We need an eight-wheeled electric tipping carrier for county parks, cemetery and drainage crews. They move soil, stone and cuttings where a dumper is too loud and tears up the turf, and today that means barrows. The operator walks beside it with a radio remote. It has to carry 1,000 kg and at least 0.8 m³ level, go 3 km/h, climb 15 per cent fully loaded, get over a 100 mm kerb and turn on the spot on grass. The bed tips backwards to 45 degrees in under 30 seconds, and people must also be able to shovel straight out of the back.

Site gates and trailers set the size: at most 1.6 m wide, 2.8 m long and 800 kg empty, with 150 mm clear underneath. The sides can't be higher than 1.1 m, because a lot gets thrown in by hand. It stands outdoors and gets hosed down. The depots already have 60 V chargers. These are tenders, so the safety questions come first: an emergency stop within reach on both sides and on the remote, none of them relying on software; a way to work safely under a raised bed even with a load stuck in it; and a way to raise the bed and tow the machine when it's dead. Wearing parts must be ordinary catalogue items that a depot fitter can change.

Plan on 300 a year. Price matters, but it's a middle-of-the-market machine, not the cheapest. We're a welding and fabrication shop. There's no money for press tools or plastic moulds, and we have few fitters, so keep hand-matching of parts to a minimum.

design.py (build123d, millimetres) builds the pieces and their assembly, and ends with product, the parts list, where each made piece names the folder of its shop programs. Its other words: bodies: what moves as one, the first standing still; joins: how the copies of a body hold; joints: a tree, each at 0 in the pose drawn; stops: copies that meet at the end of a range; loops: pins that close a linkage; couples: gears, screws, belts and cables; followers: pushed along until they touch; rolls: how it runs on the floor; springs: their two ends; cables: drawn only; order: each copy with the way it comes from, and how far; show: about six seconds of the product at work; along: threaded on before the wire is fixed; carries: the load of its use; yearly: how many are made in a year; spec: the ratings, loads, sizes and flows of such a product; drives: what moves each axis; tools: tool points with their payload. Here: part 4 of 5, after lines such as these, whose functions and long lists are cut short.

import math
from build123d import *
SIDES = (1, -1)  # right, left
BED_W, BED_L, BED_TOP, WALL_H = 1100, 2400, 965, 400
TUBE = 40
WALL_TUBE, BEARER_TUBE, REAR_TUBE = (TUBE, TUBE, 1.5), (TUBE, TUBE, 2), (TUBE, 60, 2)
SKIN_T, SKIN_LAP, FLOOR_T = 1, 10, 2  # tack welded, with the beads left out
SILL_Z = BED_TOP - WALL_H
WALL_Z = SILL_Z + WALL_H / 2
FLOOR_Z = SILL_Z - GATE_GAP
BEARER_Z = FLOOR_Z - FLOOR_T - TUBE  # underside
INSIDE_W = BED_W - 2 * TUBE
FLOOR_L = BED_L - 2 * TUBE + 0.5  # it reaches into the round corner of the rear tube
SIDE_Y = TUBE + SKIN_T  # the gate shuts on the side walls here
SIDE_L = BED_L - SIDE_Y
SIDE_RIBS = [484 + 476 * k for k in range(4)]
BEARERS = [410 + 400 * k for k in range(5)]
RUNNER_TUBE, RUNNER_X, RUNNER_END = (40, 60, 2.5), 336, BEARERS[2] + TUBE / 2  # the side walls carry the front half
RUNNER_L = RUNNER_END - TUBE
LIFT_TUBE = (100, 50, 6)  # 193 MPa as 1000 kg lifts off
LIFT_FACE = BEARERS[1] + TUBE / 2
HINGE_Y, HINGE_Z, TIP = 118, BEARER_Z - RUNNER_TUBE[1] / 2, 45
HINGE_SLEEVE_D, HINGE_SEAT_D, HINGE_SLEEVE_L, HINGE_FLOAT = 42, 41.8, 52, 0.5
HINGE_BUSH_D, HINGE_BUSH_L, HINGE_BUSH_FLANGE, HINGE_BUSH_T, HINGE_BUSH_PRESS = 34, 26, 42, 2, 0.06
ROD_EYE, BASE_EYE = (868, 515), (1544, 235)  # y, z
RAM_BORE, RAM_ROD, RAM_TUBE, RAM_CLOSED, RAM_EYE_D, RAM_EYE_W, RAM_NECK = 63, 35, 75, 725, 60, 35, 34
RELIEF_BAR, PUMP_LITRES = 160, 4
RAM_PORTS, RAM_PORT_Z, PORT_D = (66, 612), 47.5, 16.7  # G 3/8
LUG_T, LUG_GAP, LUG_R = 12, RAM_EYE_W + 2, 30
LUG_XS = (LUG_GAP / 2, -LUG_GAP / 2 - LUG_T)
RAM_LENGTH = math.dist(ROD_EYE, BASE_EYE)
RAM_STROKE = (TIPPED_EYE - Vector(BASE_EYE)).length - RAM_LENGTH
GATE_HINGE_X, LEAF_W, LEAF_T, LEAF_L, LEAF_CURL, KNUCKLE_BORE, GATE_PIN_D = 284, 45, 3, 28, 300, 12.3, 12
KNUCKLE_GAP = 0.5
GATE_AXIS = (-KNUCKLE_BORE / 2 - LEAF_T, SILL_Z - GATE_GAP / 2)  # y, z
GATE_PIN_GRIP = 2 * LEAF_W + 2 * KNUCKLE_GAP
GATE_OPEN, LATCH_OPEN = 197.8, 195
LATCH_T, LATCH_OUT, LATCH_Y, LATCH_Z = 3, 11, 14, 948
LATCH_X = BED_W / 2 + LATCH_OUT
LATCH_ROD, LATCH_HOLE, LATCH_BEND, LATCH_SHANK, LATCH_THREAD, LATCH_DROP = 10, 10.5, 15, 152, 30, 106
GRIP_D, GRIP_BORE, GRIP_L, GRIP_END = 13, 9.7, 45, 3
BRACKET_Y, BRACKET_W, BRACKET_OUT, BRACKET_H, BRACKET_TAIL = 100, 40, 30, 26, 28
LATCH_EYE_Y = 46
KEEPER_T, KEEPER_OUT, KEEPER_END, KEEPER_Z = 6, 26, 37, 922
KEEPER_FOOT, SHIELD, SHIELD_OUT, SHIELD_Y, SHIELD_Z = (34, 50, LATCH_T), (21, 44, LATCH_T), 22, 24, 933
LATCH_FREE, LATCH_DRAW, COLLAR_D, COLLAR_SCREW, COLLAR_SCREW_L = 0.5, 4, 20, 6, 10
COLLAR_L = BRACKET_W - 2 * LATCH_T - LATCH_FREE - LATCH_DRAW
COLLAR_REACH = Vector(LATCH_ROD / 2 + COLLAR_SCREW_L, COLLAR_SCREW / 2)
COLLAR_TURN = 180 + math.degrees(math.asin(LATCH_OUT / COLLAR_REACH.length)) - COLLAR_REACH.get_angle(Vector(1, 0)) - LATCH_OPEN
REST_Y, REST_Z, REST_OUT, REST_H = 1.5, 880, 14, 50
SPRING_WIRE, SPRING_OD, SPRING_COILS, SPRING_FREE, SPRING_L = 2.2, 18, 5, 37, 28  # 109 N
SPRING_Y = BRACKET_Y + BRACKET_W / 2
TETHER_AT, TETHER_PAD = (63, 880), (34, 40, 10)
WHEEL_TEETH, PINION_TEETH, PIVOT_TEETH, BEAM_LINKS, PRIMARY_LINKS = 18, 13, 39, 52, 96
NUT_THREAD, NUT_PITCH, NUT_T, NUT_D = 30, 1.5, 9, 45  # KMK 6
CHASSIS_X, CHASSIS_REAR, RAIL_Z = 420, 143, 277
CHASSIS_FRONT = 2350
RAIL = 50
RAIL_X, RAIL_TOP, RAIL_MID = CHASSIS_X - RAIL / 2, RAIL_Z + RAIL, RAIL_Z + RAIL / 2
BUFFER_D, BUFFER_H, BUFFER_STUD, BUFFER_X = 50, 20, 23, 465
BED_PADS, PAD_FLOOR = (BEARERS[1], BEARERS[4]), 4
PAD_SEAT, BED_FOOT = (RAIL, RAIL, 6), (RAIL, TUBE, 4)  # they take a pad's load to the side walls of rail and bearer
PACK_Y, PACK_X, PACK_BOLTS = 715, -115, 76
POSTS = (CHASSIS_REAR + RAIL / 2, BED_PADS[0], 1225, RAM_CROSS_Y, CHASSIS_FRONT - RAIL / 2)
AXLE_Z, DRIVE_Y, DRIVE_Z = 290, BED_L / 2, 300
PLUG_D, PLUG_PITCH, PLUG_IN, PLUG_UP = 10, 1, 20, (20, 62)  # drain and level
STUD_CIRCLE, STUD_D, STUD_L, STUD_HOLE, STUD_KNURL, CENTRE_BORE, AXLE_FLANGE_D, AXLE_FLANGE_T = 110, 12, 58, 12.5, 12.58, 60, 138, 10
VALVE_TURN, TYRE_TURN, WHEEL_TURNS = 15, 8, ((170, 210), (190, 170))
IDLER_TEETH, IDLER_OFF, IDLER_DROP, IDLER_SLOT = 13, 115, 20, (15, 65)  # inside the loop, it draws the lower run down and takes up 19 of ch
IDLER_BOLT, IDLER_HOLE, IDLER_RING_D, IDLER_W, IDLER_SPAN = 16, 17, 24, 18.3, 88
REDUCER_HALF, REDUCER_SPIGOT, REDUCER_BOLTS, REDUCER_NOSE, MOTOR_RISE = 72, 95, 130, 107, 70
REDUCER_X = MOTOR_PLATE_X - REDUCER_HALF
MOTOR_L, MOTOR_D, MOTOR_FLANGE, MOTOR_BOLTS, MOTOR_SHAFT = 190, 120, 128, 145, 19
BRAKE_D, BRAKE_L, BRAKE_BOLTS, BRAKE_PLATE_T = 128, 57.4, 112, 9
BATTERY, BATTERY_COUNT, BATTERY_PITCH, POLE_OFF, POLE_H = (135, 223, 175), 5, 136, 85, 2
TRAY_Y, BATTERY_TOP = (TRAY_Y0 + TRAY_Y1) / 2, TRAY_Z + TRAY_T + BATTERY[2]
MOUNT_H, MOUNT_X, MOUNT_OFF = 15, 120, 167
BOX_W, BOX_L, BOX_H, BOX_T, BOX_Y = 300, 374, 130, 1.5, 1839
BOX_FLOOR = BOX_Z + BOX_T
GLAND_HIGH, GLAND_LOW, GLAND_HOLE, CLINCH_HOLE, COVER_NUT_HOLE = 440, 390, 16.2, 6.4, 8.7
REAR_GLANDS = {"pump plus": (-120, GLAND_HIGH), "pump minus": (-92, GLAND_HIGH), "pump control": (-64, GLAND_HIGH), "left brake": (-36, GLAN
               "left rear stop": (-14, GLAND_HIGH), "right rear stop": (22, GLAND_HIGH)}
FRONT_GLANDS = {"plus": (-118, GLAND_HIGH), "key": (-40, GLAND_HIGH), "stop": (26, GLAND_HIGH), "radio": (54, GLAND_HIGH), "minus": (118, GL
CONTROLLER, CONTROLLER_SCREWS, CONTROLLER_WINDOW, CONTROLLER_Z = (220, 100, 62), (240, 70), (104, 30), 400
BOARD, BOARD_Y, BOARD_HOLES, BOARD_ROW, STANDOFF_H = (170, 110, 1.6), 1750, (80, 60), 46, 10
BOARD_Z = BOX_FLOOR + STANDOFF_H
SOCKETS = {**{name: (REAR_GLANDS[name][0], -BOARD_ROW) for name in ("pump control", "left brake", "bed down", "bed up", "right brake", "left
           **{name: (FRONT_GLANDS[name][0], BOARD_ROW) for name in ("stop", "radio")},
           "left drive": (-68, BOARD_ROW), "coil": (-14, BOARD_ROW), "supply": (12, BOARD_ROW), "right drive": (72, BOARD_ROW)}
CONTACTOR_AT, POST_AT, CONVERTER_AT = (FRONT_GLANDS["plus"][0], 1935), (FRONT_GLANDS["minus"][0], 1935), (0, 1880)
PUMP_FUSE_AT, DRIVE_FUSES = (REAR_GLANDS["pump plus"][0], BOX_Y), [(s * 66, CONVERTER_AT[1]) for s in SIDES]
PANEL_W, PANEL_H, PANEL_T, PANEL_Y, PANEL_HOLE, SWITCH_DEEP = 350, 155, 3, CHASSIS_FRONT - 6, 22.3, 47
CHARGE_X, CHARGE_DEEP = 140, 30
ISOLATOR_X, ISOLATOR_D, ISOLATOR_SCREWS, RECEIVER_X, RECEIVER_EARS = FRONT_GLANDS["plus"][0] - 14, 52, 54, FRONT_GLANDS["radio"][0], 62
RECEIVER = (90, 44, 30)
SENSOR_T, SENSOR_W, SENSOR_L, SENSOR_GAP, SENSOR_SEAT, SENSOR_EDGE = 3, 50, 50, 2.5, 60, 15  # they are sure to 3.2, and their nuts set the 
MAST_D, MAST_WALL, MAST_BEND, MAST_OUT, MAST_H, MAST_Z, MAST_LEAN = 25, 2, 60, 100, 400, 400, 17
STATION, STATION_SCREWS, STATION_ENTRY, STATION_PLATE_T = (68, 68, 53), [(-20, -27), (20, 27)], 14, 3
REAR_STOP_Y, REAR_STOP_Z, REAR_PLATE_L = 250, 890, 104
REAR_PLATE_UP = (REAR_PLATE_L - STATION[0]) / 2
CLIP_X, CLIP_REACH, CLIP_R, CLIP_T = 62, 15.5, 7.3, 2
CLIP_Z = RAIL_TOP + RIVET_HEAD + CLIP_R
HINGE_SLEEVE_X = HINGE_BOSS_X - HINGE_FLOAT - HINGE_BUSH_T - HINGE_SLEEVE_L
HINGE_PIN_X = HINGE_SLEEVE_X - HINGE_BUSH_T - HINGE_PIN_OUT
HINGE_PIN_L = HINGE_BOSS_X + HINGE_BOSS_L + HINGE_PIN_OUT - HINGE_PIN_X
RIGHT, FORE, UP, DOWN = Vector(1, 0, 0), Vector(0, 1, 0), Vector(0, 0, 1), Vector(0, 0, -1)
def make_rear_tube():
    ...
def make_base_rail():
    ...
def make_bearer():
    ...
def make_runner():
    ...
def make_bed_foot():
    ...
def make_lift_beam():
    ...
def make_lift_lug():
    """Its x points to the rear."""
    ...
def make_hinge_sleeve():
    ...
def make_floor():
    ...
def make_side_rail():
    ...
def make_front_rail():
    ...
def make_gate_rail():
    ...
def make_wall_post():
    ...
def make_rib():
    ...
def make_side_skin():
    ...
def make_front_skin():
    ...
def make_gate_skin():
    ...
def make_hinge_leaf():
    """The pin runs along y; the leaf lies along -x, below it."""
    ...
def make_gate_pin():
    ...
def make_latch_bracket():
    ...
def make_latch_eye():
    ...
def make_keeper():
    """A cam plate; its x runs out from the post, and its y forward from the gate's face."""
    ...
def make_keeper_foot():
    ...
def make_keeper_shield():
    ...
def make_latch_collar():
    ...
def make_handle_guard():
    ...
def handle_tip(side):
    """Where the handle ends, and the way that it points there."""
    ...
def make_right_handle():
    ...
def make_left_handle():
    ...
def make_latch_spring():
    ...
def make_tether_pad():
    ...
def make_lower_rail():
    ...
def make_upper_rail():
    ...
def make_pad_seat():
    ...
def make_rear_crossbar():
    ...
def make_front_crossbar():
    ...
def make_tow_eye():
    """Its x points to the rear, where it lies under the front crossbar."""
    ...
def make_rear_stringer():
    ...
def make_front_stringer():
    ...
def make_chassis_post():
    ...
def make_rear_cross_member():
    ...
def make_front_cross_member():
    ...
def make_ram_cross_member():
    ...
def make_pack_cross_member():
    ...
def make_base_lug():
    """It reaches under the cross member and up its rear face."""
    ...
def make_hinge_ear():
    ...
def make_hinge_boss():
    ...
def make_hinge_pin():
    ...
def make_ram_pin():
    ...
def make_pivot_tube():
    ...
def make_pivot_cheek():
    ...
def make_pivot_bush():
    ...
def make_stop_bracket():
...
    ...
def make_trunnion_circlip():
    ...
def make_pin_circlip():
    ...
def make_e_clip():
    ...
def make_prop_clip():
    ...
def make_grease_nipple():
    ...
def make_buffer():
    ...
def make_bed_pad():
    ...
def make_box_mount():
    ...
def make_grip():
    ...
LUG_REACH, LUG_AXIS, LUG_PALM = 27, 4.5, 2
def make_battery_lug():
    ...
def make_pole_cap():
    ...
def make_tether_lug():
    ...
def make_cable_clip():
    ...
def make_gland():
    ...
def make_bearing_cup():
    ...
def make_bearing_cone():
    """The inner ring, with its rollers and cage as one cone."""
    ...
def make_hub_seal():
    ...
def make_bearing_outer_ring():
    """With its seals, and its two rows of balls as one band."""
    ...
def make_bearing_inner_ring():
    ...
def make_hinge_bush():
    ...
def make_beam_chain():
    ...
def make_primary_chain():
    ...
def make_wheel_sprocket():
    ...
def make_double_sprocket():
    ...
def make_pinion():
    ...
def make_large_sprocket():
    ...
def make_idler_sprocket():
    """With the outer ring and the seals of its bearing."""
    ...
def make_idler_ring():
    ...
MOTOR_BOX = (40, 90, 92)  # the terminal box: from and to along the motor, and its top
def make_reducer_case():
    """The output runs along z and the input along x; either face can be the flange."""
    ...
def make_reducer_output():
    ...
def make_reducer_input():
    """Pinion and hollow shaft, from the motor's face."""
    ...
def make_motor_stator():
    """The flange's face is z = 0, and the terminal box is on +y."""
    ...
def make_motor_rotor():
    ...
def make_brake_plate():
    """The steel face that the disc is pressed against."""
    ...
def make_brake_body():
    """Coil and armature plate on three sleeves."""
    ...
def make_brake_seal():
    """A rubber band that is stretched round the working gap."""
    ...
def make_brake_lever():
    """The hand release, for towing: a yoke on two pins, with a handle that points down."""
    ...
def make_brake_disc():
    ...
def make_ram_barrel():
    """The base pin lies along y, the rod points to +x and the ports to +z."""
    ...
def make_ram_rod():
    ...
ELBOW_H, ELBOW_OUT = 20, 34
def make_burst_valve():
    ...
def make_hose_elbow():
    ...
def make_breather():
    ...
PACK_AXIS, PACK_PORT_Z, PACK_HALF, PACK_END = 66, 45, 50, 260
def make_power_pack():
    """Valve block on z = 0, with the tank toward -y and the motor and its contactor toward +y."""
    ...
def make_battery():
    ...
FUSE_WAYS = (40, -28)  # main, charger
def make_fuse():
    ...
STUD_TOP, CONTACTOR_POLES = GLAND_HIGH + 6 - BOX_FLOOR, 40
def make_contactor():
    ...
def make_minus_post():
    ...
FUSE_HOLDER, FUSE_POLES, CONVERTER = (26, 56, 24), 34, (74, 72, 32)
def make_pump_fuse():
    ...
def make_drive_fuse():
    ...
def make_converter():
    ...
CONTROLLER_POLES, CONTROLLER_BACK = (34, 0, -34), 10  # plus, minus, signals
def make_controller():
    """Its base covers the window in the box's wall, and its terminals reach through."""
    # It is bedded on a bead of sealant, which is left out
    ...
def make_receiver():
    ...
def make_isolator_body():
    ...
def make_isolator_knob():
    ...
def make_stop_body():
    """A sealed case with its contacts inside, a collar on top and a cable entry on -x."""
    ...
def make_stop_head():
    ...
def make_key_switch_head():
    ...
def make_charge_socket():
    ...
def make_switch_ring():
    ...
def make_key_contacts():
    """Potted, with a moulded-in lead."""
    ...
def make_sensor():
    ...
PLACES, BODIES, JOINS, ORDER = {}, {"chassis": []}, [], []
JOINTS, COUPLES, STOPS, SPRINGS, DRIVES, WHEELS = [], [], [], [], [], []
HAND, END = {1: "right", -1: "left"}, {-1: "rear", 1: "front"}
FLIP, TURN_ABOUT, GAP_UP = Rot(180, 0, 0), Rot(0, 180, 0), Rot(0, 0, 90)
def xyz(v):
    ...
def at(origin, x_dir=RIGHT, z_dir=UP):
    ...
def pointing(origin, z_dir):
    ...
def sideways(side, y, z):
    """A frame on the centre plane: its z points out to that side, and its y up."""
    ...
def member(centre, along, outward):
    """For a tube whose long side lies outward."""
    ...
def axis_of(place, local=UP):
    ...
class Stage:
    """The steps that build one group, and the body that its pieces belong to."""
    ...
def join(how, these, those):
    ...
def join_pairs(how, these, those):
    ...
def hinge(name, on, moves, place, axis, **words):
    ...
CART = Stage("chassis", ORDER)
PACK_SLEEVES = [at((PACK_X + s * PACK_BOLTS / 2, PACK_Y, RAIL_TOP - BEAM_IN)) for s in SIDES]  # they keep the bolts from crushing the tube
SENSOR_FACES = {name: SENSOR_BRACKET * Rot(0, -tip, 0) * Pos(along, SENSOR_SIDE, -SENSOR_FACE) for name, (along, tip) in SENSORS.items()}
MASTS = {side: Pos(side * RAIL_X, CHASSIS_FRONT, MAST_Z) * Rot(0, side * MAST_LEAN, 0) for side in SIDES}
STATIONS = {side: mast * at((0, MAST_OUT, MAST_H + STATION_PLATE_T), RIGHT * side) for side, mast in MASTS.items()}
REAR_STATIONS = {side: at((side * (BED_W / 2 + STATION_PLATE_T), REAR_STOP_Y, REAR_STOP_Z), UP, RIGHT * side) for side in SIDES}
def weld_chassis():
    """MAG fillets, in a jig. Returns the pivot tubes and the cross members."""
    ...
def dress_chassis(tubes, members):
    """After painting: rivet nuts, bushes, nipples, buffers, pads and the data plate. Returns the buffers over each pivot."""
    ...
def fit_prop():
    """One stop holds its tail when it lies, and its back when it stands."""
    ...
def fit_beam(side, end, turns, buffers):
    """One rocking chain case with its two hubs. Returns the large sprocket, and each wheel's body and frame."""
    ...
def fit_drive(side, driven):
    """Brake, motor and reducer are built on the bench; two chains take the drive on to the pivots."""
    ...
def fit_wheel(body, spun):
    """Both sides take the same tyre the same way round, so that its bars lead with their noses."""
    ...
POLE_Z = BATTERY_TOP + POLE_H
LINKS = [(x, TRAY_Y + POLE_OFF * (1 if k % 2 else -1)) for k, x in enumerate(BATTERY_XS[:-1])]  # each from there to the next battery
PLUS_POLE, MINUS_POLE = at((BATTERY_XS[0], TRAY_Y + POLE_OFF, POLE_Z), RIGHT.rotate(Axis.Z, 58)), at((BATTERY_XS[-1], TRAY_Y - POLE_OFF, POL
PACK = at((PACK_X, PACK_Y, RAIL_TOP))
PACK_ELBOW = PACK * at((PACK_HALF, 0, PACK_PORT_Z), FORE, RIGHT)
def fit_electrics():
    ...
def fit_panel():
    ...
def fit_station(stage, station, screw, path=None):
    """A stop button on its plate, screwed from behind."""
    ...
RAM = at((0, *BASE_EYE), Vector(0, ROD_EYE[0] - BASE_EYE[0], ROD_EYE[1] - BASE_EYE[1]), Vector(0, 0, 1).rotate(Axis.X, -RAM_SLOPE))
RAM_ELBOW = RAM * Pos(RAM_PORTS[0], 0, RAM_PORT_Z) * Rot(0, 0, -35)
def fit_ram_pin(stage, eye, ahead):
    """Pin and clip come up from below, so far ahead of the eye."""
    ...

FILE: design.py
def fit_hydraulics():
    pack, ram = Stage("chassis"), Stage("barrel")
    pack.fit("Power pack", [PACK])
    pack.push("Hose elbow", [PACK_ELBOW], 15)
    CART.add("power pack", pack, UP, 200)
    CART.push("Pack bolt", [sleeve * FLIP for sleeve in PACK_SLEEVES], 85)
    parts = ram.put(ram.place("Ram barrel", RAM) + ram.on("rod").place("Ram rod", RAM * Pos(RAM_LENGTH - RAM_CLOSED, 0, 0)))
    ram.push("Burst valve", [RAM_ELBOW], 15)
    ram.push("Breather", [RAM * Pos(RAM_PORTS[1], 0, RAM_PORT_Z)], 15)
    CART.add("cylinder", ram, path=[[0, -15, 0], [0, 0, 330]])
    fit_ram_pin(CART, BASE_EYE, 10)
    hinge("cylinder swing", "chassis", "barrel", RAM.position, RIGHT)
    JOINTS.append({"name": "cylinder", "type": "slide", "on": "barrel", "moves": "rod", "at": xyz(RAM.position), "axis": xyz(axis_of(RAM, RIGHT)), "range": [0, round(RAM_STROKE, 1)]})
    area = math.pi * RAM_BORE**2 / 4
    push = round(area * RELIEF_BAR / 10)
    # It only pushes, the bed's weight brings it back, and its brake is the power pack's check valve
    DRIVES.append({"joint": "cylinder", "by": parts, "rated": push, "peak": push, "speed": round(PUMP_LITRES * 1e6 / 60 / area), "brake": True})


def weld_wall(stage, kind, centre, along, length, ribs, inward, shift=0):
    """A mitred frame with ribs, and a skin that is tacked to its inner face. Returns its rails (top, bottom) and posts."""
    centre = Vector(centre)
    rails = stage.place(f"{kind} rail", *[member(centre + way * (WALL_H - TUBE) / 2, along, way) for way in (UP, DOWN)])
    stage.put(rails[1:])
    posts = stage.fit("Wall post", [member(centre + along * end * (length - TUBE) / 2, UP, along * end) for end in END], UP, 60)
    uprights = stage.fit("Rib", [at(centre + along * offset, UP, along) for offset in ribs], UP, 20)
    stage.put(rails[:1], UP, 60)
    skin = stage.fit(f"{kind} skin", [at(centre + inward * TUBE / 2 + along * shift, along, inward)], inward, 20)
    join("weld", rails, posts + uprights)
    join("weld", skin, rails + uprights)
    return rails, posts


def fit_bed():
    bed = Stage("bed")
    rear = bed.fit("Rear tube", [at((0, TUBE / 2, FLOOR_Z - REAR_TUBE[1] / 2))])
    rails = bed.fit("Base rail", [at((s * (BED_W - TUBE) / 2, (BED_L + TUBE) / 2, SILL_Z - TUBE / 2), FORE) for s in SIDES], UP, 60)
    bearers = bed.fit("Bearer", [at((0, y, BEARER_Z + TUBE / 2)) for y in BEARERS] + [at((0, BED_L - TUBE / 2, SILL_Z - TUBE / 2))], UP, 60)
    runners = bed.fit("Runner", [at((s * RUNNER_X, TUBE + RUNNER_L / 2, HINGE_Z), FORE) for s in SIDES], DOWN, 70)
    lift = bed.fit("Lift beam", [at((0, LIFT_FACE - LIFT_TUBE[0] / 2, BEARER_Z - LIFT_TUBE[1] / 2))], DOWN, 70)
    lugs = bed.fit("Lift lug", [at((x + LUG_T, *ROD_EYE), -FORE, -RIGHT) for x in LUG_XS], DOWN, 100)
    axes = [sideways(side, HINGE_Y, HINGE_Z) for side in SIDES]
    sleeves = bed.push("Hinge sleeve", [axis * Pos(0, 0, HINGE_SLEEVE_X) for axis in axes], HINGE_SLEEVE_L + 5)
    floor = bed.fit("Floor", [at((0, BED_L - TUBE - FLOOR_L / 2, FLOOR_Z - FLOOR_T))], UP, 20)
    join("weld", rails, rear + bearers)
    join("weld", runners, rear + lift + bearers[:3])
    join("weld", lift, bearers[1:2])
    join("weld", lugs, lift + bearers[1:2])
    join("weld", floor, rear + rails + bearers)
    join_pairs("weld", sleeves, runners)
    for y in BED_PADS:
        join("weld", [bearers[BEARERS.index(y)]], bed.fit("Bed foot", [at((s * RAIL_X, y, BEARER_Z - BED_FOOT[2])) for s in SIDES], DOWN, 20))
    front = Stage("bed")
    front_rails, front_posts = weld_wall(front, "Front", (0, BED_L - TUBE / 2, WALL_Z), RIGHT, INSIDE_W, [k * (INSIDE_W - TUBE) / 6 for k in SIDES], -FORE)
    bed.add("front wall", front, UP, 20)
    join("weld", front_rails[1:], bearers[-1:])
    for side, rail, corner in zip(SIDES, rails, front_posts[::-1]):
        wall, out, middle = Stage("bed"), RIGHT * side, SIDE_Y + SIDE_L / 2
        (top, bottom), posts = weld_wall(wall, "Side", (side * (BED_W - TUBE) / 2, middle, WALL_Z), FORE, SIDE_L, [y - middle for y in SIDE_RIBS], -out, -SKIN_LAP / 2)
        join("weld", [top], wall.push("Latch bracket", [at((side * (BED_W / 2 + BRACKET_OUT), BRACKET_Y, LATCH_Z), FORE, -out)], 20, DOWN))
        join("weld", posts[:1], wall.fit("Latch eye", [at((side * LATCH_X, LATCH_EYE_Y, LATCH_Z), out, FORE)], out, 20))
        join("weld", [top], wall.push("Rear station plate", [REAR_STATIONS[side] * Pos(REAR_PLATE_UP, 0, -STATION_PLATE_T)], 20))
        if side > 0:
            join("weld", posts[:1], wall.push("Tether pad", [at((BED_W / 2, *TETHER_AT), FORE, RIGHT)], 20))
        bed.add(f"{HAND[side]} wall", wall, UP, WALL_H + 20)
        join_pairs("weld", [bottom, posts[1]], [rail, corner])
    join("weld", rear, bed.fit("Hinge leaf", [at((s * (GATE_HINGE_X - LEAF_OFF), *GATE_AXIS), UP, -FORE) for s in SIDES], -FORE, 20))
    for axis, sleeve in zip(axes, sleeves):
        mouth = axis * Pos(0, 0, HINGE_SLEEVE_X)
        join("press", [sleeve], bed.push("Hinge bush", [mouth, mouth * Pos(0, 0, HINGE_SLEEVE_L) * FLIP], HINGE_BUSH_L + 5, DOWN))
    CART.add("bed", bed, UP, 100)
    for side, axis in zip(SIDES, axes):
        pin = Stage("chassis")
        pin.fit("Hinge pin", [axis * Pos(0, 0, HINGE_PIN_X)])
        pin.push("Grease nipple", [axis * Pos(0, 0, HINGE_PIN_X) * FLIP], 10)
        CART.add(f"{HAND[side]} hinge pin", pin, RIGHT * -side, HINGE_PIN_L + 5)
        cross = Pos(side * RAIL_X, HINGE_Y, HINGE_Z)
        CART.push("Cross bolt", [cross * FLIP * Pos(0, 0, HINGE_SEAT_D / 2)], 60)
        CART.fit("Cross nut", [cross * Pos(0, 0, HINGE_SEAT_D / 2)], path=[[0, 0, 15], [0, -45, 0], [0, 0, -330]])
    fit_ram_pin(CART.on("bed"), ROD_EYE, 150)
    for side, station in REAR_STATIONS.items():
        # The bolts go in under the plate and up behind it, where a spanner reaches their heads from beside it
        fit_station(CART.on("bed"), station, "Hatch bolt", path=[[-side * 12, 0, 0], [0, 0, -80], [side * 150, 0, 0]])
    hinge("tip", "chassis", "bed", (0, HINGE_Y, HINGE_Z), RIGHT)


LEAF_OFF = (LEAF_W + KNUCKLE_GAP) / 2
LATCHES, FOLLOWERS = [f"{hand} latch.turn" for hand in HAND.values()], []
TETHER_LUG = at((BED_W / 2 + TETHER_PAD[2], *TETHER_AT), FORE - UP, RIGHT)


def fit_gate():
    gate, bed = Stage("gate"), CART.on("bed")
    (_, bottom), posts = weld_wall(gate, "Gate", (0, TUBE / 2, WALL_Z), RIGHT, BED_W, [k * (BED_W - TUBE) / 6 for k in SIDES], FORE)
    join("weld", [bottom], gate.fit("Hinge leaf", [at((s * (GATE_HINGE_X + LEAF_OFF), *GATE_AXIS), DOWN, -FORE) for s in SIDES], -FORE, 20))
    feet = gate.push("Keeper foot", [at((s * BED_W / 2, TUBE / 2, SHIELD_Z), FORE, RIGHT * s) for s in SIDES], 20)
    keepers = gate.push("Keeper", [at((s * BED_W / 2, 0, KEEPER_Z + KEEPER_T * (s < 0)), RIGHT * s, UP * s) for s in SIDES], 20, RIGHT)
    shields = [at((s * (BED_W / 2 + SHIELD_OUT - SHIELD[2]), SHIELD_Y + SHIELD[0] / 2, SHIELD_Z), FORE, RIGHT * s) for s in SIDES]
    join_pairs("weld", posts[::-1], feet)
    join_pairs("weld", 2 * keepers, feet + gate.push("Keeper shield", shields, 20))
    join_pairs("weld", posts[::-1], gate.push("Handle guard", [at((s * BED_W / 2, REST_Y, REST_Z), RIGHT * s, FORE) for s in SIDES], 20, RIGHT))
    CART.add("gate", gate, UP, WALL_H + 20)
    heads = [at((s * (GATE_HINGE_X + GATE_PIN_GRIP / 2), *GATE_AXIS), FORE, RIGHT * -s) for s in SIDES]
    bed.push("Gate pin", heads, GATE_PIN_GRIP + 10, DOWN)
    bed.push("E clip", [head * Pos(0, 0, GATE_PIN_GRIP) for head in heads], 20, -RIGHT)
    hinge("gate", "bed", "gate", (0, *GATE_AXIS), RIGHT, range=[0, GATE_OPEN], holds_by="hand", after={name: 180 for name in LATCHES})
    for side, keeper in zip(SIDES, keepers):
        name, pivot, swing = f"{HAND[side]} latch", Vector(side * LATCH_X, LATCH_Y, LATCH_Z), FORE * -side
        handle, latch, (tip, way) = Stage(name), CART.on(name), handle_tip(side)
        rod = handle.fit(f"{HAND[side].title()} handle", [Pos(pivot)])
        join("press", rod, handle.push("Grip", [pointing(pivot + tip, way)], GRIP_L))
        collar = at((pivot.X, BRACKET_Y + BRACKET_W / 2 - LATCH_T - LATCH_FREE - COLLAR_L, LATCH_Z), DOWN.rotate(Axis.Y, -side * COLLAR_TURN), FORE)
        latch.fit("Latch collar", [collar], UP, 40)
        CART.add(name, handle, path=[[0, -18, 0], [0, -LATCH_SHANK, 0]], lead=side * 72, at=xyz(pivot))  # it is swung down as it goes home
        latch.push("Set screw", [collar * pointing((COLLAR_REACH.X, 0, COLLAR_L / 2), RIGHT)], 12)
        seat = pointing((pivot.X, SPRING_Y, LATCH_Z), FORE)
        spring = latch.push("Latch spring", [seat], 55)
        latch.push("Latch washer", [seat * Pos(0, 0, SPRING_L)], 25)
        latch.push("Latch nut", [seat * Pos(0, 0, SPRING_L + 2)], 25)
        slide = sorted((-side * LATCH_FREE, side * LATCH_DRAW))
        hinge(name, "bed", name, pivot, swing, type="turn-slide", range={"turn": [0, LATCH_OPEN], "slide": slide}, holds_by=[rod[0], keeper])
        FOLLOWERS.append({"joint": f"{name}.slide", "between": [rod[0], keeper], "toward": -side})
        SPRINGS.append({"copy": spring[0], "from": ["bed", xyz(seat.position)], "to": [name, xyz(seat.position + FORE * SPRING_L)]})
    bed.push("Tether lug", [TETHER_LUG], 20)
    bed.push("Tether bolt", [TETHER_LUG * Pos(0, 0, LUG_PALM)], 15)


def build_cart():
    buffers = dress_chassis(*weld_chassis())
    fit_panel()
    wheels = []
    for side in SIDES:
        beams = [fit_beam(side, end, turns, buffers[side, end]) for end, turns in zip(END, WHEEL_TURNS)]
        fit_drive(side, [driven for driven, _ in beams])
        wheels += beams[0][1] + beams[1][1]
    fit_electrics()
    fit_prop()
    fit_hydraulics()
    fit_bed()
    fit_gate()
    for wheel in wheels:
        fit_wheel(*wheel)


build_cart()


# ================================================================ cables and hose

# 60 V, five batteries in series, 192 A at most: 200 A fuse, isolator and main contactor, in 25 mm2; then in 10 mm2 through an 80 A fuse to each
#   motor controller (43 A rated, 80 A at most) and through a 50 A fuse to the pump's contactor (32 A). All returns meet on the minus post.
# Charging: 8 A from the socket on the panel, through a 15 A fuse on the plus pole, in 2.5 mm2.
# 24 V, 10 A, from the converter, whose fused lead is taken ahead of the contactor and which the key switches: mixing board.
# 5 V, 0.5 A, from the board's regulator: its processor and the receiver.
# Motors: a phase cable (3 x 10 mm2, 130 A peak) and a Hall cable from their controller, which takes speed demand, reverse and enable from the board.
#   It holds that speed uphill and down, brakes into the battery, and sends a speed pulse back; the board drops the holding brakes at standstill.
# Brakes (1.3 A each), contactor coil (0.5 A), pump contactor and lowering valve (0.8 A each): a transistor each on the board.
# Stop loop: all four stop buttons and the receiver's stop relay, in series with the 24 V feed of all those coils. Any of them opens the contactor and
#   applies the brakes without the processor; the relay drops when the transmitter's own stop button is struck or the signal is lost.
# Bed sensors and the receiver's channels: inputs of the board, which allows only a forward creep of 0.5 km/h until the bed is down.
# With no power, the hand pump raises the bed to reach the fuses, and the brakes' levers free the wheels for towing.
# The plugs on the board (each coded to fit only its own socket), the lugs, nuts and covers on the studs, and the ties along the looms are left out
CABLES = []


def cable(d, finish, *corners, bodies=("chassis", "chassis"), radius=None):
    """Straight runs between the corners, joined by bends of 3.2 diameters."""
    points = [Vector(p) for p in corners]
    ways = [(b - a).normalized() for a, b in zip(points, points[1:])]
    through = [(points[0], ways[0])]
    for corner, before, after in zip(points[1:], ways, ways[1:]):
        back = (radius or 3.2 * d) * math.tan(math.radians(before.get_angle(after)) / 2)
        through += [(corner - before * back, before), (corner + after * back, after)]
    through.append((points[-1], ways[-1]))
    CABLES.append({"d": d, "finish": finish, "through": [[bodies[2 * k >= len(through)], xyz(p), xyz(way)] for k, (p, way) in enumerate(through)]})


def tail(place, reach=LUG_REACH, up=LUG_AXIS):
    return (place * Pos(reach, 0, up)).position


def from_socket(name, z):
    """Up from a socket of the board, to the height at which the lead runs on."""
    x, y = SOCKETS[name]
    return (x, BOARD_Y + y, BOARD_Z + BOARD[2]), (x, BOARD_Y + y, z)


def wire_power():
    red, black, z = "red rubber", "black rubber", GLAND_HIGH
    lug_z, (plus_x, box_y), minus_x = POLE_Z + LUG_AXIS, CONTACTOR_AT, POST_AT[0]
    for x, y in LINKS:
        cable(9, black, (x + LUG_REACH, y, lug_z), (x + BATTERY_PITCH - LUG_REACH, y, lug_z))
    stud = tail(PLUS_POLE, FUSE_WAYS[0], z - 2 - POLE_Z) + RIGHT * 4
    cable(9, red, stud, (ISOLATOR_X - 18, stud.Y, stud.Z))
    cable(9, red, (plus_x, PANEL_Y - SWITCH_DEEP, z), (plus_x, box_y + CONTACTOR_POLES / 2 + 4, z))
    pole = tail(MINUS_POLE)
    cable(9, black, pole, pole - RIGHT * 30, (minus_x + 45, pole.Y, z), (minus_x, pole.Y, z), (minus_x, box_y + 4, z))
    stud, socket = tail(PLUS_POLE, FUSE_WAYS[1], z - 2 - POLE_Z) + RIGHT * 4, PANEL_Y - CHARGE_DEEP
    cable(4, red, stud, stud + RIGHT * 40, (-190, stud.Y, z + 20), (CHARGE_X - 4, stud.Y, z + 20), (CHARGE_X - 4, socket - 25, z), (CHARGE_X - 4, socket, z))
    cable(4, black, (CHARGE_X + 4, socket, z), (CHARGE_X + 4, TRAY_Y + 40, z), (pole.X + 6, pole.Y, z), (pole.X + 6, pole.Y, lug_z + 4))
    out_y, wall = box_y - CONTACTOR_POLES / 2, BOX_W / 2 - CONTROLLER_BACK
    plus_y, minus_y = (BOX_Y + y for y in CONTROLLER_POLES[:2])
    fuse_top = BOX_FLOOR + FUSE_HOLDER[2]
    for s, (x, y), high in zip(SIDES, DRIVE_FUSES, (422, 432)):
        fuse_in, fuse_out = y + FUSE_POLES / 2, y - FUSE_POLES / 2
        cable(6.5, red, (plus_x + 4, out_y, high), (x, fuse_in, high), (x, fuse_in, fuse_top))
        cable(6.5, red, (x, fuse_out, fuse_top), (x, fuse_out, CONTROLLER_Z), (s * 110, plus_y, CONTROLLER_Z), (s * wall, plus_y, CONTROLLER_Z))
    cable(6.5, black, (minus_x, box_y - 4, 432), (minus_x, 1905, 432), (90, 1880, 428), (90, minus_y, CONTROLLER_Z), (wall, minus_y, CONTROLLER_Z))
    cable(6.5, black, (minus_x - 4, box_y, 422), (40, box_y, 422), (40, 1905, CONTROLLER_Z), (40, minus_y, CONTROLLER_Z), (-wall, minus_y, CONTROLLER_Z))
    pump = PACK_Y + PACK_END
    x = REAR_GLANDS["pump plus"][0]
    fuse_in, fuse_out = PUMP_FUSE_AT[1] + FUSE_POLES / 2, PUMP_FUSE_AT[1] - FUSE_POLES / 2
    cable(6.5, red, (x, out_y - 3.5, z), (x, fuse_in, z), (x, fuse_in, fuse_top))
    cable(6.5, red, (x, fuse_out, fuse_top), (x, fuse_out, z), (x, pump, z))
    x = REAR_GLANDS["pump minus"][0]
    cable(6.5, black, (minus_x - 4, box_y, z), (90, box_y, z), (90, 1900, z + 12), (x, 1770, z + 12), (x, 1720, z), (x, pump, z))
    top, face = BOX_FLOOR + CONVERTER[2] / 2, CONVERTER_AT[1] + CONVERTER[1] / 2
    cable(3, red, (plus_x + 4, out_y + CONTACTOR_POLES, 422), (-30, 1945, 422), (-30, 1945, top), (-30, face, top))
    cable(3, black, (minus_x, box_y + 4, 422), (minus_x, 1965, 422), (30, 1965, 422), (30, 1945, top), (30, face, top))
    for s in SIDES:
        start, box = BOX_Y - CONTROLLER[0] / 2, (DRIVE_Y + REDUCER_NOSE + MOTOR_BOX[1], DRIVE_Z + MOTOR_RISE + MOTOR_BOX[2] - 14)
        for d, first, last in ((14, 168, -8), (5, 186, 14)):
            cable(d, black, (s * first, start, 415), (s * first, start - 50, 415), (s * (REDUCER_X + last), start - 130, box[1]), (s * (REDUCER_X + last), *box))


def wire_signals():
    grey, high, low = "grey rubber", GLAND_HIGH, GLAND_LOW
    cable(5, grey, *from_socket("pump control", high), (SOCKETS["pump control"][0], PACK_Y + PACK_END, high))
    back = PANEL_Y - PANEL_T - RECEIVER[2]
    for name in ("stop", "radio"):
        cable(5, grey, *from_socket(name, high), (SOCKETS[name][0], back, high))
    for s, station in STATIONS.items():
        x, y, z = RECEIVER_X + s * 30, POSTS[-1], RAIL_TOP + 3
        entry = [(station * Pos(along, 0, STATION_ENTRY)).position for along in (12 - STATION[0] / 2, -85)]
        mast = [(MASTS[s] * Pos(-s * (MAST_D / 2 + 3), MAST_OUT, up)).position for up in (MAST_H - 110, MAST_BEND)]
        cable(5, grey, *entry, *mast, (s * (CHASSIS_X - RAIL - 10), CHASSIS_FRONT + 20, MAST_Z), (s * 330, y, z), (x, y, z), (x, y, high - RECEIVER[1] / 2))
    x, top, cy = FRONT_GLANDS["key"][0], BOX_FLOOR + CONVERTER[2] / 2, CONVERTER_AT[1]
    cable(5, grey, (x, PANEL_Y - SWITCH_DEEP, high), (x, 1990, high), (x, 1990, top), (-14, 1945, top), (-14, cy + CONVERTER[1] / 2, top))
    x, y = SOCKETS["supply"][0], cy - CONVERTER[1] / 2 + 8
    cable(4, grey, *from_socket("supply", low + 2), (x, y, low + 2), (x, y, BOX_FLOOR + CONVERTER[2]))
    cable(3, grey, *from_socket("coil", low - 5), (-48, 1830, low - 5), (-48, CONTACTOR_AT[1], low - 5), (CONTACTOR_AT[0] + 25, CONTACTOR_AT[1], low - 5))
    brake_y = DRIVE_Y + REDUCER_NOSE + MOTOR_L + 42
    for s, hand in HAND.items():
        x = SOCKETS[f"{hand} brake"][0]
        rim = REDUCER_X - math.sqrt((BRAKE_D / 2) ** 2 - (low - DRIVE_Z - MOTOR_RISE) ** 2)
        cable(5, grey, *from_socket(f"{hand} brake", low), (x, brake_y, low), (s * rim, brake_y, low))
        signal_y = BOX_Y + CONTROLLER_POLES[2]
        cable(5, grey, *from_socket(f"{hand} drive", CONTROLLER_Z), (s * 115, signal_y, CONTROLLER_Z), (s * (BOX_W / 2 - CONTROLLER_BACK), signal_y, CONTROLLER_Z))
    for s, (name, face) in zip(SIDES[::-1], SENSOR_FACES.items()):
        x, lead = CLIP_X + s * 2.3, [(face * Pos(0, 0, -SENSOR_L - reach)).position for reach in (28, 0)]
        cable(4, grey, *from_socket(name, low), (SOCKETS[name][0], 1600, low), (x, 1500, CLIP_Z), (x, 305 - 15 * s, CLIP_Z), *lead, radius=20)
    for s, station in REAR_STATIONS.items():
        name, x, y = f"{HAND[s]} rear stop", CLIP_X + 4 * s, REAR_STOP_Y
        entry = [(station * Pos(along, 0, STATION_ENTRY)).position for along in (-85, 12 - STATION[0] / 2)]
        # It loops behind the tipping hinge's axis, passes over the runner and under the base rail, and climbs the wall
        cable(5, grey, *from_socket(name, high), (SOCKETS[name][0], 1600, high), (x, 1500, 350), (x, 140, 350), (x, 75, 445),
              (x, 140, 552), (x, y, 552), (s * 557, y, 514), (s * 557, y, 700), *entry, bodies=("chassis", "bed"))


def lay_hose():
    """DN6, 250 bar; its sag gives the 50 that the barrel draws out as it swings."""
    start, end = tail(RAM_ELBOW, ELBOW_OUT, ELBOW_H), tail(PACK_ELBOW, ELBOW_OUT, ELBOW_H)
    cable(14, "black rubber", start, tail(RAM_ELBOW, ELBOW_OUT + 85, ELBOW_H), (-62, 1130, 230), (end.X, 860, end.Z), end, radius=80)
    CABLES[-1]["through"][0][0] = CABLES[-1]["through"][1][0] = CABLES[-1]["through"][2][0] = "barrel"


def hang_tether():
    """It hangs in a loop from the lug on the post to the right handle's grip."""
    tip, way = handle_tip(1)
    x, ends = LATCH_X + 8, Vector(LATCH_X, LATCH_Y, LATCH_Z) + tip + way * GRIP_END
    loop = [((x, 153, 784), (0, 0.6, -0.8)), ((x, 188, 703), DOWN), ((x, 130, 640), -FORE), ((x, 35, 698), (0, -0.6, 0.8))]
    through = [["bed", tail(TETHER_LUG), axis_of(TETHER_LUG, RIGHT)], *[["bed", p, d] for p, d in loop], ["right latch", ends, -way]]
    CABLES.append({"d": 6, "finish": "black rubber", "through": [[body, xyz(p), xyz(d)] for body, p, d in through]})


wire_power()
wire_signals()
lay_hose()
hang_tether()


def copies(piece, name):
    return [place * piece for place in PLACES[name]]


if __name__ == "__main__":
    assembly = Compound(children=[
        *copies(make_rear_crossbar(), "Rear crossbar"),  # Rear crossbar
        *copies(make_lower_rail(), "Lower rail"),  # Lower rail
        *copies(make_front_crossbar(), "Front crossbar"),  # Front crossbar
        *copies(make_rear_cross_member(), "Rear cross member"),  # Rear cross member
        *copies(make_pack_cross_member(), "Pack cross member"),  # Pack cross member
        *copies(make_ram_cross_member(), "Ram cross member"),  # Ram cross member
        *copies(make_front_cross_member(), "Front cross member"),  # Front cross member
        *copies(make_tie_sleeve(), "Tie sleeve"),  # Tie sleeve
        *copies(make_base_lug(), "Base lug"),  # Base lug
        *copies(make_battery_tray(), "Battery tray"),  # Battery tray
        *copies(make_tray_block(), "Tray block"),  # Tray block
        *copies(make_switch_panel(), "Switch panel"),  # Switch panel
        *copies(make_tow_eye(), "Tow eye"),  # Tow eye
        *copies(make_motor_stub(), "Motor stub"),  # Motor stub
        *copies(make_rear_stringer(), "Rear stringer"),  # Rear stringer
        *copies(make_front_stringer(), "Front stringer"),  # Front stringer
        *copies(make_motor_plate(), "Motor plate"),  # Motor plate
        *copies(make_idler_hanger(), "Idler hanger"),  # Idler hanger
        *copies(make_pinion_guard(), "Pinion guard"),  # Pinion guard
        *copies(make_chassis_post(), "Chassis post"),  # Chassis post
        *copies(make_pivot_cheek(), "Pivot cheek"),  # Pivot cheek
        *copies(make_pivot_tube(), "Pivot tube"),  # Pivot tube
        *copies(make_upper_rail(), "Upper rail"),  # Upper rail
        *copies(make_stop_bracket(), "Stop bracket"),  # Stop bracket
        *copies(make_pad_seat(), "Pad seat"),  # Pad seat
        *copies(make_hinge_ear(), "Hinge ear"),  # Hinge ear
        *copies(make_hinge_boss(), "Hinge boss"),  # Hinge boss
        *copies(make_sensor_bracket(), "Sensor bracket"),  # Sensor bracket
        *copies(make_stop_mast(), "Stop mast"),  # Stop mast
        *copies(make_station_plate(), "Station plate"),  # Station plate
        *copies(make_prop_stop(), "Prop stop"),  # Prop stop
        *copies(make_rivet_nut(), "Rivet nut"),  # Rivet nut
        *copies(make_long_rivet_nut(), "Long rivet nut"),  # Long rivet nut
        *copies(make_pivot_bush(), "Pivot bush"),  # Pivot bush
        *copies(make_grease_nipple(), "Grease nipple"),  # Grease nipple
        *copies(make_buffer(), "Buffer"),  # Buffer
        *copies(make_buffer_nut(), "Buffer nut"),  # Buffer nut
        *copies(make_bed_pad(), "Bed pad"),  # Bed pad
        *copies(make_pad_screw(), "Pad screw"),  # Pad screw
        *copies(make_data_plate(), "Data plate"),  # Data plate
        *copies(make_tapping_screw(), "Tapping screw"),  # Tapping screw
        *copies(make_clinch_nut(), "Clinch nut"),  # Clinch nut
        *copies(make_isolator_body(), "Isolator body"),  # Isolator body
        *copies(make_isolator_knob(), "Isolator knob"),  # Isolator knob
        *copies(make_receiver(), "Receiver"),  # Receiver
        *copies(make_pan_screw(), "Pan screw"),  # Pan screw
        *copies(make_key_switch_head(), "Key switch head"),  # Key switch head
        *copies(make_charge_socket(), "Charge socket"),  # Charge socket
        *copies(make_switch_ring(), "Switch ring"),  # Switch ring
        *copies(make_key_contacts(), "Key contacts"),  # Key contacts
        *copies(make_stop_body(), "Stop body"),  # Stop body
        *copies(make_stop_head(), "Stop head"),  # Stop head
        *copies(make_gland(), "Gland"),  # Gland
        *copies(make_inner_plate(), "Inner plate"),  # Inner plate
        *copies(make_beam_floor(), "Beam floor"),  # Beam floor
        *copies(make_beam_roof(), "Beam roof"),  # Beam roof
        *copies(make_striker(), "Striker"),  # Striker
        *copies(make_bulkhead(), "Bulkhead"),  # Bulkhead
        *copies(make_roof_web(), "Roof web"),  # Roof web
        *copies(make_end_wall(), "End wall"),  # End wall
        *copies(make_outer_plate(), "Outer plate"),  # Outer plate
        *copies(make_hub_pad(), "Hub pad"),  # Hub pad
        *copies(make_jack_lug(), "Jack lug"),  # Jack lug
        *copies(make_end_bar(), "End bar"),  # End bar
        *copies(make_trunnion(), "Trunnion"),  # Trunnion
        *copies(make_pivot_shaft(), "Pivot shaft"),  # Pivot shaft
        *copies(make_bearing_outer_ring(), "Bearing outer ring"),  # Bearing outer ring
        *copies(make_bearing_inner_ring(), "Bearing inner ring"),  # Bearing inner ring
        *copies(make_spacer(), "Spacer"),  # Spacer
        *copies(make_double_sprocket(), "Double sprocket"),  # Double sprocket
        *copies(make_lock_nut(), "Lock nut"),  # Lock nut
        *copies(make_tie_washer(), "Tie washer"),  # Tie washer
        *copies(make_tie_bolt(), "Tie bolt"),  # Tie bolt
        *copies(make_axle(), "Axle"),  # Axle
        *copies(make_wheel_stud(), "Wheel stud"),  # Wheel stud
        *copies(make_hub_housing(), "Hub housing"),  # Hub housing
        *copies(make_bearing_cup(), "Bearing cup"),  # Bearing cup
        *copies(make_bearing_cone(), "Bearing cone"),  # Bearing cone
        *copies(make_hub_seal(), "Hub seal"),  # Hub seal
        *copies(make_cone_sleeve(), "Cone sleeve"),  # Cone sleeve
        *copies(make_shim(), "Shim"),  # Shim
        *copies(make_wheel_sprocket(), "Wheel sprocket"),  # Wheel sprocket
        *copies(make_flange_bolt(), "Flange bolt"),  # Flange bolt
        *copies(make_beam_chain(), "Beam chain"),  # Beam chain
        *copies(make_jack_screw(), "Jack screw"),  # Jack screw

        *copies(make_jack_nut(), "Jack nut"),  # Jack nut
        *copies(make_hatch_gasket(), "Hatch gasket"),  # Hatch gasket
        *copies(make_hatch_cover(), "Hatch cover"),  # Hatch cover
        *copies(make_hatch_bolt(), "Hatch bolt"),  # Hatch bolt
        *copies(make_oil_plug(), "Oil plug"),  # Oil plug
        *copies(make_thrust_washer(), "Thrust washer"),  # Thrust washer
        *copies(make_trunnion_circlip(), "Trunnion circlip"),  # Trunnion circlip
        *copies(make_large_sprocket(), "Large sprocket"),  # Large sprocket
        *copies(make_idler_sprocket(), "Idler sprocket"),  # Idler sprocket
        *copies(make_idler_ring(), "Idler ring"),  # Idler ring
        *copies(make_short_idler_sleeve(), "Short idler sleeve"),  # Short idler sleeve
        *copies(make_long_idler_sleeve(), "Long idler sleeve"),  # Long idler sleeve
        *copies(make_idler_washer(), "Idler washer"),  # Idler washer
        *copies(make_idler_bolt(), "Idler bolt"),  # Idler bolt
        *copies(make_idler_nut(), "Idler nut"),  # Idler nut
        *copies(make_motor_stator(), "Motor stator"),  # Motor stator
        *copies(make_motor_rotor(), "Motor rotor"),  # Motor rotor
        *copies(make_motor_key(), "Motor key"),  # Motor key
        *copies(make_brake_body(), "Brake body"),  # Brake body
        *copies(make_brake_plate(), "Brake plate"),  # Brake plate
        *copies(make_brake_seal(), "Brake seal"),  # Brake seal
        *copies(make_brake_lever(), "Brake lever"),  # Brake lever
        *copies(make_brake_disc(), "Brake disc"),  # Brake disc
        *copies(make_brake_screw(), "Brake screw"),  # Brake screw
        *copies(make_reducer_output(), "Reducer output"),  # Reducer output
        *copies(make_reducer_input(), "Reducer input"),  # Reducer input
        *copies(make_reducer_case(), "Reducer case"),  # Reducer case
        *copies(make_motor_bolt(), "Motor bolt"),  # Motor bolt
        *copies(make_pinion(), "Pinion"),  # Pinion
        *copies(make_primary_chain(), "Primary chain"),  # Primary chain
        *copies(make_chain_guard(), "Chain guard"),  # Chain guard
        *copies(make_frame_bolt(), "Frame bolt"),  # Frame bolt
        *copies(make_battery(), "Battery"),  # Battery
        *copies(make_battery_clamp(), "Battery clamp"),  # Battery clamp
        *copies(make_clamp_bolt(), "Clamp bolt"),  # Clamp bolt
        *copies(make_battery_lug(), "Battery lug"),  # Battery lug
        *copies(make_fuse(), "Fuse"),  # Fuse
        *copies(make_small_bolt(), "Small bolt"),  # Small bolt
        *copies(make_pole_cap(), "Pole cap"),  # Pole cap
        *copies(make_control_box(), "Control box"),  # Control box
        *copies(make_gland_nut(), "Gland nut"),  # Gland nut
        *copies(make_controller(), "Controller"),  # Controller
        *copies(make_contactor(), "Contactor"),  # Contactor
        *copies(make_minus_post(), "Minus post"),  # Minus post
        *copies(make_converter(), "Converter"),  # Converter
        *copies(make_pump_fuse(), "Pump fuse"),  # Pump fuse
        *copies(make_drive_fuse(), "Drive fuse"),  # Drive fuse
        *copies(make_standoff(), "Standoff"),  # Standoff
        *copies(make_small_screw(), "Small screw"),  # Small screw
        *copies(make_mixing_board(), "Mixing board"),  # Mixing board
        *copies(make_box_mount(), "Box mount"),  # Box mount
        *copies(make_mount_nut(), "Mount nut"),  # Mount nut
        *copies(make_box_lid(), "Box lid"),  # Box lid
        *copies(make_lid_gasket(), "Lid gasket"),  # Lid gasket
        *copies(make_cable_clip(), "Cable clip"),  # Cable clip
        *copies(make_sensor(), "Sensor"),  # Sensor
        *copies(make_sensor_nut(), "Sensor nut"),  # Sensor nut
        *copies(make_service_prop(), "Service prop"),  # Service prop
        *copies(make_prop_saddle(), "Prop saddle"),  # Prop saddle
        *copies(make_prop_pin(), "Prop pin"),  # Prop pin
        *copies(make_prop_clip(), "Prop clip"),  # Prop clip
        *copies(make_power_pack(), "Power pack"),  # Power pack
        *copies(make_hose_elbow(), "Hose elbow"),  # Hose elbow
        *copies(make_pack_bolt(), "Pack bolt"),  # Pack bolt
        *copies(make_ram_barrel(), "Ram barrel"),  # Ram barrel
        *copies(make_ram_rod(), "Ram rod"),  # Ram rod
        *copies(make_burst_valve(), "Burst valve"),  # Burst valve
        *copies(make_breather(), "Breather"),  # Breather
        *copies(make_ram_pin(), "Ram pin"),  # Ram pin
        *copies(make_pin_circlip(), "Pin circlip"),  # Pin circlip
        *copies(make_rear_tube(), "Rear tube"),  # Rear tube
        *copies(make_base_rail(), "Base rail"),  # Base rail
        *copies(make_bearer(), "Bearer"),  # Bearer
        *copies(make_runner(), "Runner"),  # Runner
        *copies(make_lift_beam(), "Lift beam"),  # Lift beam
        *copies(make_lift_lug(), "Lift lug"),  # Lift lug
        *copies(make_hinge_sleeve(), "Hinge sleeve"),  # Hinge sleeve
        *copies(make_floor(), "Floor"),  # Floor
        *copies(make_bed_foot(), "Bed foot"),  # Bed foot
        *copies(make_front_rail(), "Front rail"),  # Front rail
        *copies(make_wall_post(), "Wall post"),  # Wall post
        *copies(make_rib(), "Rib"),  # Rib
        *copies(make_front_skin(), "Front skin"),  # Front skin
        *copies(make_side_rail(), "Side rail"),  # Side rail
        *copies(make_side_skin(), "Side skin"),  # Side skin
        *copies(make_latch_bracket(), "Latch bracket"),  # Latch bracket
        *copies(make_latch_eye(), "Latch eye"),  # Latch eye
        *copies(make_rear_station_plate(), "Rear station plate"),  # Rear station plate
        *copies(make_tether_pad(), "Tether pad"),  # Tether pad
        *copies(make_hinge_leaf(), "Hinge leaf"),  # Hinge leaf
        *copies(make_hinge_bush(), "Hinge bush"),  # Hinge bush
        *copies(make_hinge_pin(), "Hinge pin"),  # Hinge pin
        *copies(make_cross_bolt(), "Cross bolt"),  # Cross bolt
        *copies(make_cross_nut(), "Cross nut"),  # Cross nut
        *copies(make_gate_rail(), "Gate rail"),  # Gate rail
        *copies(make_gate_skin(), "Gate skin"),  # Gate skin
        *copies(make_keeper_foot(), "Keeper foot"),  # Keeper foot
        *copies(make_keeper(), "Keeper"),  # Keeper
        *copies(make_keeper_shield(), "Keeper shield"),  # Keeper shield
        *copies(make_handle_guard(), "Handle guard"),  # Handle guard
        *copies(make_gate_pin(), "Gate pin"),  # Gate pin
        *copies(make_e_clip(), "E clip"),  # E clip
        *copies(make_right_handle(), "Right handle"),  # Right handle
        *copies(make_grip(), "Grip"),  # Grip
        *copies(make_latch_collar(), "Latch collar"),  # Latch collar
        *copies(make_set_screw(), "Set screw"),  # Set screw
        *copies(make_latch_spring(), "Latch spring"),  # Latch spring
        *copies(make_latch_washer(), "Latch washer"),  # Latch washer
        *copies(make_latch_nut(), "Latch nut"),  # Latch nut
        *copies(make_left_handle(), "Left handle"),  # Left handle
        *copies(make_tether_lug(), "Tether lug"),  # Tether lug
        *copies(make_tether_bolt(), "Tether bolt"),  # Tether bolt
        *copies(make_tyre(), "Tyre"),  # Tyre
        *copies(make_valve(), "Valve"),  # Valve
        *copies(make_rim(), "Rim"),  # Rim
        *copies(make_wheel_nut(), "Wheel nut"),  # Wheel nut
    ])


PAINT, ZINC, YELLOW_ZINC, BLACK, RUBBER = "#b7c0cb paint", "zinc steel", "#b8975a zinc", "black plastic", "black rubber"
S235, S355, C45, CRMO, IRON = "mild steel S235", "structural steel S355", "steel C45", "alloy steel 42CrMo4", "ductile iron"
MADE = {
    (S235, PAINT): ["Rear tube", "Base rail", "Floor", "Side rail", "Front rail", "Gate rail", "Wall post", "Rib", "Side skin", "Front skin", "Gate skin",
                    "Latch bracket", "Latch eye", "Keeper foot", "Keeper shield", "Handle guard", "Tether pad", "Motor plate", "Idler hanger", "Pinion guard", "Sensor bracket",
                    "Prop stop", "Pad seat", "Bed foot", "Stop mast", "Station plate", "Rear station plate", "Tie sleeve", "End wall", "End bar", "Jack lug",
                    "Battery tray", "Tray block", "Battery clamp", "Control box", "Box lid", "Switch panel"],
    (S355, PAINT): ["Bearer", "Runner", "Lift beam", "Lift lug", "Hinge sleeve", "Hinge leaf", "Keeper", "Lower rail", "Upper rail", "Rear crossbar", "Front crossbar", "Chassis post",
                    "Rear cross member", "Pack cross member", "Ram cross member", "Front cross member", "Motor stub", "Rear stringer", "Front stringer", "Base lug", "Tow eye",
                    "Hinge ear", "Hinge boss", "Pivot tube", "Pivot cheek", "Stop bracket", "Service prop", "Prop saddle",
                    "Inner plate", "Outer plate", "Beam floor", "Beam roof", "Bulkhead", "Roof web", "Striker", "Hub pad"],
    (S235, ZINC): ["Latch collar", "Thrust washer"],
    (S355, ZINC): ["Short idler sleeve", "Long idler sleeve"],
    (S355, YELLOW_ZINC): ["Right handle", "Left handle"],
    (C45, ZINC): ["Gate pin"],
    (CRMO, ZINC): ["Hinge pin", "Ram pin", "Prop pin"],
    (C45, "steel"): ["Spacer", "Cone sleeve"],
    (CRMO, "blackened steel"): ["Axle", "Pivot shaft"],
    (IRON, PAINT): ["Trunnion", "Hub housing"],
    ("phosphor bronze", "bronze"): ["Pivot bush"],
    ("spring steel", YELLOW_ZINC): ["Latch spring"],
    ("aluminium 5052-H32", "black paint"): ["Data plate"],
    ("aluminium 5052-H32", "aluminium"): ["Chain guard", "Hatch cover"],
    ("foam", RUBBER): ["Lid gasket"],
    ("rubber NBR", RUBBER): ["Hatch gasket"],
    ("FR4", "green plastic"): ["Mixing board"],
}


def thread(male, d, pitch, start, end):
    return {"male": male, "d": d, "pitch": pitch, "from": xyz(start), "to": xyz(end)}


def stud(d, pitch, z0, z1):
    return [thread(True, d, pitch, (0, 0, z0), (0, 0, z1))]


def tapped(d, pitch, z0, z1, places=((0, 0),)):
    return [thread(False, d, pitch, (x, y, z0), (x, y, z1)) for x, y in places]


def bought(name, material, finish, grams, threads=None):
    return {"bought": name, "material": material, "finish": finish, "grams": grams, **({"threads": threads} if threads else {})}


def flange_bolt(d, pitch, length, grams):
    return bought(f"hex flange bolt M{d} x {length}, class 8.8, zinc plated, DIN 6921", "steel, class 8.8", ZINC, grams, stud(d, pitch, -min(length / 8, 2 * pitch) if length < 50 else 2 * d + 6 - length, -length))


WHEEL = "wheel 5.00-12, lugged tyre on a steel rim, 4 holes on 110 mm"
MOTOR = "brushless motor 60 V 2.2 kW, 3000 rpm, 7 N m, with Hall sensors and a tail shaft"
REDUCER = "right-angle hypoid reducer 30:1, 600 N m, shaft 35 mm with an involute spline, module 1 x 32"
BRAKE = "spring-applied brake 16 N m, 24 V, bore 19, 128 x 57.4, with steel flange, dust seal and lockable hand release"
CYLINDER = "hydraulic cylinder 63/35 x 500, bronze-bushed eye ends for 30 mm pins, 180 bar"
TAPER, BALL = "tapered roller bearing 30207 (35 x 72 x 18.25)", "double-row ball bearing 3007-2RS C3, 35 x 62 x 20"
STOP_BUTTON, ISOLATOR = "emergency stop station IP66, 68 x 68 x 53, 40 mm head, twist release, 2 NC", "battery isolator switch 72 V, 275 A, IP67, with knob and terminal cover"
KEY_SWITCH = "key switch 22 mm, on and off, 1 NO, 10 A, IP67, with potted contacts"
IDLER, SPLINE = f"idler sprocket 12B-1, {IDLER_TEETH} teeth, on a sealed ball bearing, bore {IDLER_BOLT}", "bore broached to an involute spline, module 1 x 32"
PORT = stud(PORT_D, 1.337, 0, -11)  # G 3/8
BOUGHT = {
    "Rim": bought(WHEEL, "steel", "#d3d9e0 paint", 4000),
    "Tyre": bought(WHEEL, "rubber", RUBBER, 6500),
    "Valve": bought(WHEEL, "rubber", RUBBER, 10),
    "Wheel stud": bought("wheel stud M12 x 1.25 x 58, knurl 12.6, class 10.9", "steel, class 10.9", ZINC, 62, stud(STUD_D, 1.25, AXLE_FLANGE_T + 1, STUD_L)),
    "Wheel nut": bought("flanged wheel nut M12 x 1.25, class 10", "steel, class 10", ZINC, 33, tapped(STUD_D, 1.25, 0, 18)),
    "Flange bolt": flange_bolt(10, 1.5, 25, 30),
    "Pack bolt": flange_bolt(10, 1.5, 80, 64),
    "Frame bolt": flange_bolt(6, 1, 20, 9),
    "Small bolt": flange_bolt(6, 1, 12, 7.5),
    "Buffer nut": bought("serrated flange nut M8, class 8, zinc plated, DIN 6923", "steel, class 8", ZINC, 7.5, tapped(8, 1.25, 0, 8)),
    "Mount nut": bought("serrated flange nut M6, class 8, zinc plated, DIN 6923", "steel, class 8", ZINC, 3.8, tapped(6, 1, 0, 6)),
    "Tie bolt": {"bought": "ISO4017 M12x85", "finish": ZINC},
    "Tie washer": {"bought": "ISO7089 M12", "finish": ZINC},
    "Tapping screw": {"bought": "TAPPING 2.9x9.5", "finish": ZINC},
    "Motor bolt": {"bought": "ISO4017 M8x25", "finish": ZINC},
    "Clamp bolt": {"bought": "ISO4017 M8x170", "finish": ZINC},
    "Tether bolt": {"bought": "ISO4017 M8x10", "finish": "#8a5a3c paint"},
    "Idler bolt": {"bought": "ISO4017 M16x130", "finish": ZINC},
    "Idler washer": {"bought": "ISO7089 M16", "finish": ZINC},
    "Idler nut": {"bought": "ISO4032 M16", "finish": ZINC},
    "Cross bolt": {"bought": "ISO4017 M8x55", "finish": ZINC},
    "Cross nut": {"bought": "ISO7040 M8", "finish": ZINC},
    "Hatch bolt": {"bought": "ISO4017 M5x10", "finish": ZINC},
    "Jack screw": {"bought": "ISO4026 M10x30", "finish": ZINC},
    "Jack nut": {"bought": "ISO4035 M10", "finish": ZINC},
    "Oil plug": bought("screw plug with collar and sealing ring, M10 x 1, DIN 910", "steel", ZINC, 12, stud(PLUG_D, PLUG_PITCH, 0, -6.5)),
    "Brake screw": {"bought": "ISO4762 M6x70"},
    "Pan screw": {"bought": "ISO7045 M5x8", "finish": ZINC},
    "Pad screw": {"bought": "ISO7380 M6x10", "finish": ZINC},
    "Small screw": {"bought": "ISO7045 M3x6", "finish": ZINC},
    "Set screw": {"bought": "ISO4026 M6x10", "finish": ZINC},
    "Latch nut": {"bought": "ISO7040 M10", "finish": YELLOW_ZINC},
    "Latch washer": {"bought": "ISO7089 M10", "finish": YELLOW_ZINC},
    "E clip": {"bought": "DIN6799 8", "finish": ZINC},
    "Prop clip": {"bought": "DIN6799 12", "finish": ZINC},
    "Clinch nut": {"bought": "CLINCH M5", "finish": ZINC},
    "Rivet nut": bought("blind rivet nut M6, flat head, sheet 0.5-3, steel", "steel", ZINC, 4.3, tapped(6, 1, RIVET_THREAD - RIVET_DEEP, -RIVET_DEEP)),
    "Long rivet nut": bought("blind rivet nut M6, flat head, sheet 3-5.5, steel", "steel", ZINC, 4.8, tapped(6, 1, RIVET_THREAD - LONG_RIVET_DEEP, -LONG_RIVET_DEEP)),
    "Gland": {"bought": "GLAND M16"},
    "Gland nut": bought("hex lock nut M16x1.5, 19 across flats, 2.8 high", "brass", "nickel", 3, tapped(16, 1.5, 0, 2.8)),
    "Sensor nut": bought("hex lock nut M12x1, 15 across flats, 2.5 high", "brass", "nickel", 2, tapped(12, 1, 0, 2.5)),
    "Standoff": bought("brass spacer M3 x 10, tapped through", "brass", "brass", 1.7, tapped(3, 0.5, 0, STANDOFF_H)),
    "Lock nut": bought("slotted nut with a locking device, KMK 6, M30 x 1.5, 45 x 9", "steel", ZINC, 60, tapped(NUT_THREAD, NUT_PITCH, 0, NUT_T)),
    "Motor key": bought("round-ended key 6 x 6 x 20, DIN 6885", C45, "steel", 5.3),
    "Trunnion circlip": bought("shaft circlip DIN 471 80 x 2.5, groove 76.5 x 2.65", "spring steel", "blackened steel", 28),
    "Pin circlip": bought("shaft circlip DIN 471 30 x 1.5, groove 28.6 x 1.6", "spring steel", "blackened steel", 3.2) | {"flexible": True},
    "Grease nipple": bought("straight grease nipple M6 x 1", "steel", ZINC, 3, stud(6, 1, 0, -5.5)),
    "Buffer": bought("bump stop 50 x 20, 90 Shore A, on a steel plate, stud M8 x 23, 5 kN", "rubber", RUBBER, 72, stud(8, 1.25, 0, -BUFFER_STUD)),
    "Bed pad": bought("rest pad 44 x 10, 90 Shore A, with a bonded steel washer, hole 6.6, 5 kN", "rubber", RUBBER, 21),
    "Box mount": bought("rubber buffer mount 20 x 15 M6, two studs 18 mm", "rubber", RUBBER, 21, stud(6, 1, 0, -18) + stud(6, 1, MOUNT_H, MOUNT_H + 18)),
    "Grip": bought("push-on grip for 10 mm rod, 45 long, with tether", "rubber", RUBBER, 4),
    "Battery lug": bought("tinned cable lug 25 mm2, M6, with a shrink sleeve", "copper", "tin", 9),
    "Pole cap": bought("insulating cap for an M6 terminal bolt", "rubber", RUBBER, 1.2),
    "Tether lug": bought("crimp eye for an M8 bolt", "copper", "tin", 9),
    "Cable clip": bought("P-clip 10 mm, rubber lined, hole 6.4", "steel", ZINC, 5),
    "Bearing cup": bought(TAPER, "bearing steel 100Cr6", "steel", 106),
    "Bearing cone": bought(TAPER, "bearing steel 100Cr6", "steel", 214),
    "Bearing outer ring": bought(BALL, "bearing steel 100Cr6", "steel", 170),
    "Bearing inner ring": bought(BALL, "bearing steel 100Cr6", "steel", 80),
    "Hinge bush": bought("flanged wrapped bronze bush 30 x 34 x 26, with grease pockets", "phosphor bronze", "bronze", 50),
    "Hub seal": bought("rotary shaft seal 50 x 72 x 8, type AS, nbr", "rubber NBR", RUBBER, 37),
    "Shim": bought("shim rings 35 x 45, DIN 988, about 1 mm in all", "steel", "steel", 5),
    "Beam chain": bought(f"roller chain 12B-1, simplex, {BEAM_LINKS} pitches", "steel", "blackened steel", 1190),
    "Primary chain": bought(f"roller chain 12B-1, simplex, {PRIMARY_LINKS} pitches", "steel", "blackened steel", 2200),
    "Wheel sprocket": bought(f"sprocket 12B-1, {WHEEL_TEETH} teeth, {SPLINE}", C45, "blackened steel", 1090),
    "Double sprocket": bought(f"double sprocket for two chains 12B-1, {WHEEL_TEETH} teeth, {SPLINE}", C45, "blackened steel", 1610),
    "Pinion": bought(f"double sprocket for two chains 12B-1, {PINION_TEETH} teeth, {SPLINE}", C45, "blackened steel", 810),
    "Large sprocket": bought(f"sprocket 12B-1, {PIVOT_TEETH} teeth, {SPLINE}", C45, "blackened steel", 3240),
    "Idler sprocket": bought(IDLER, C45, ZINC, 330),
    "Idler ring": bought(IDLER, "bearing steel 100Cr6", "steel", 30),
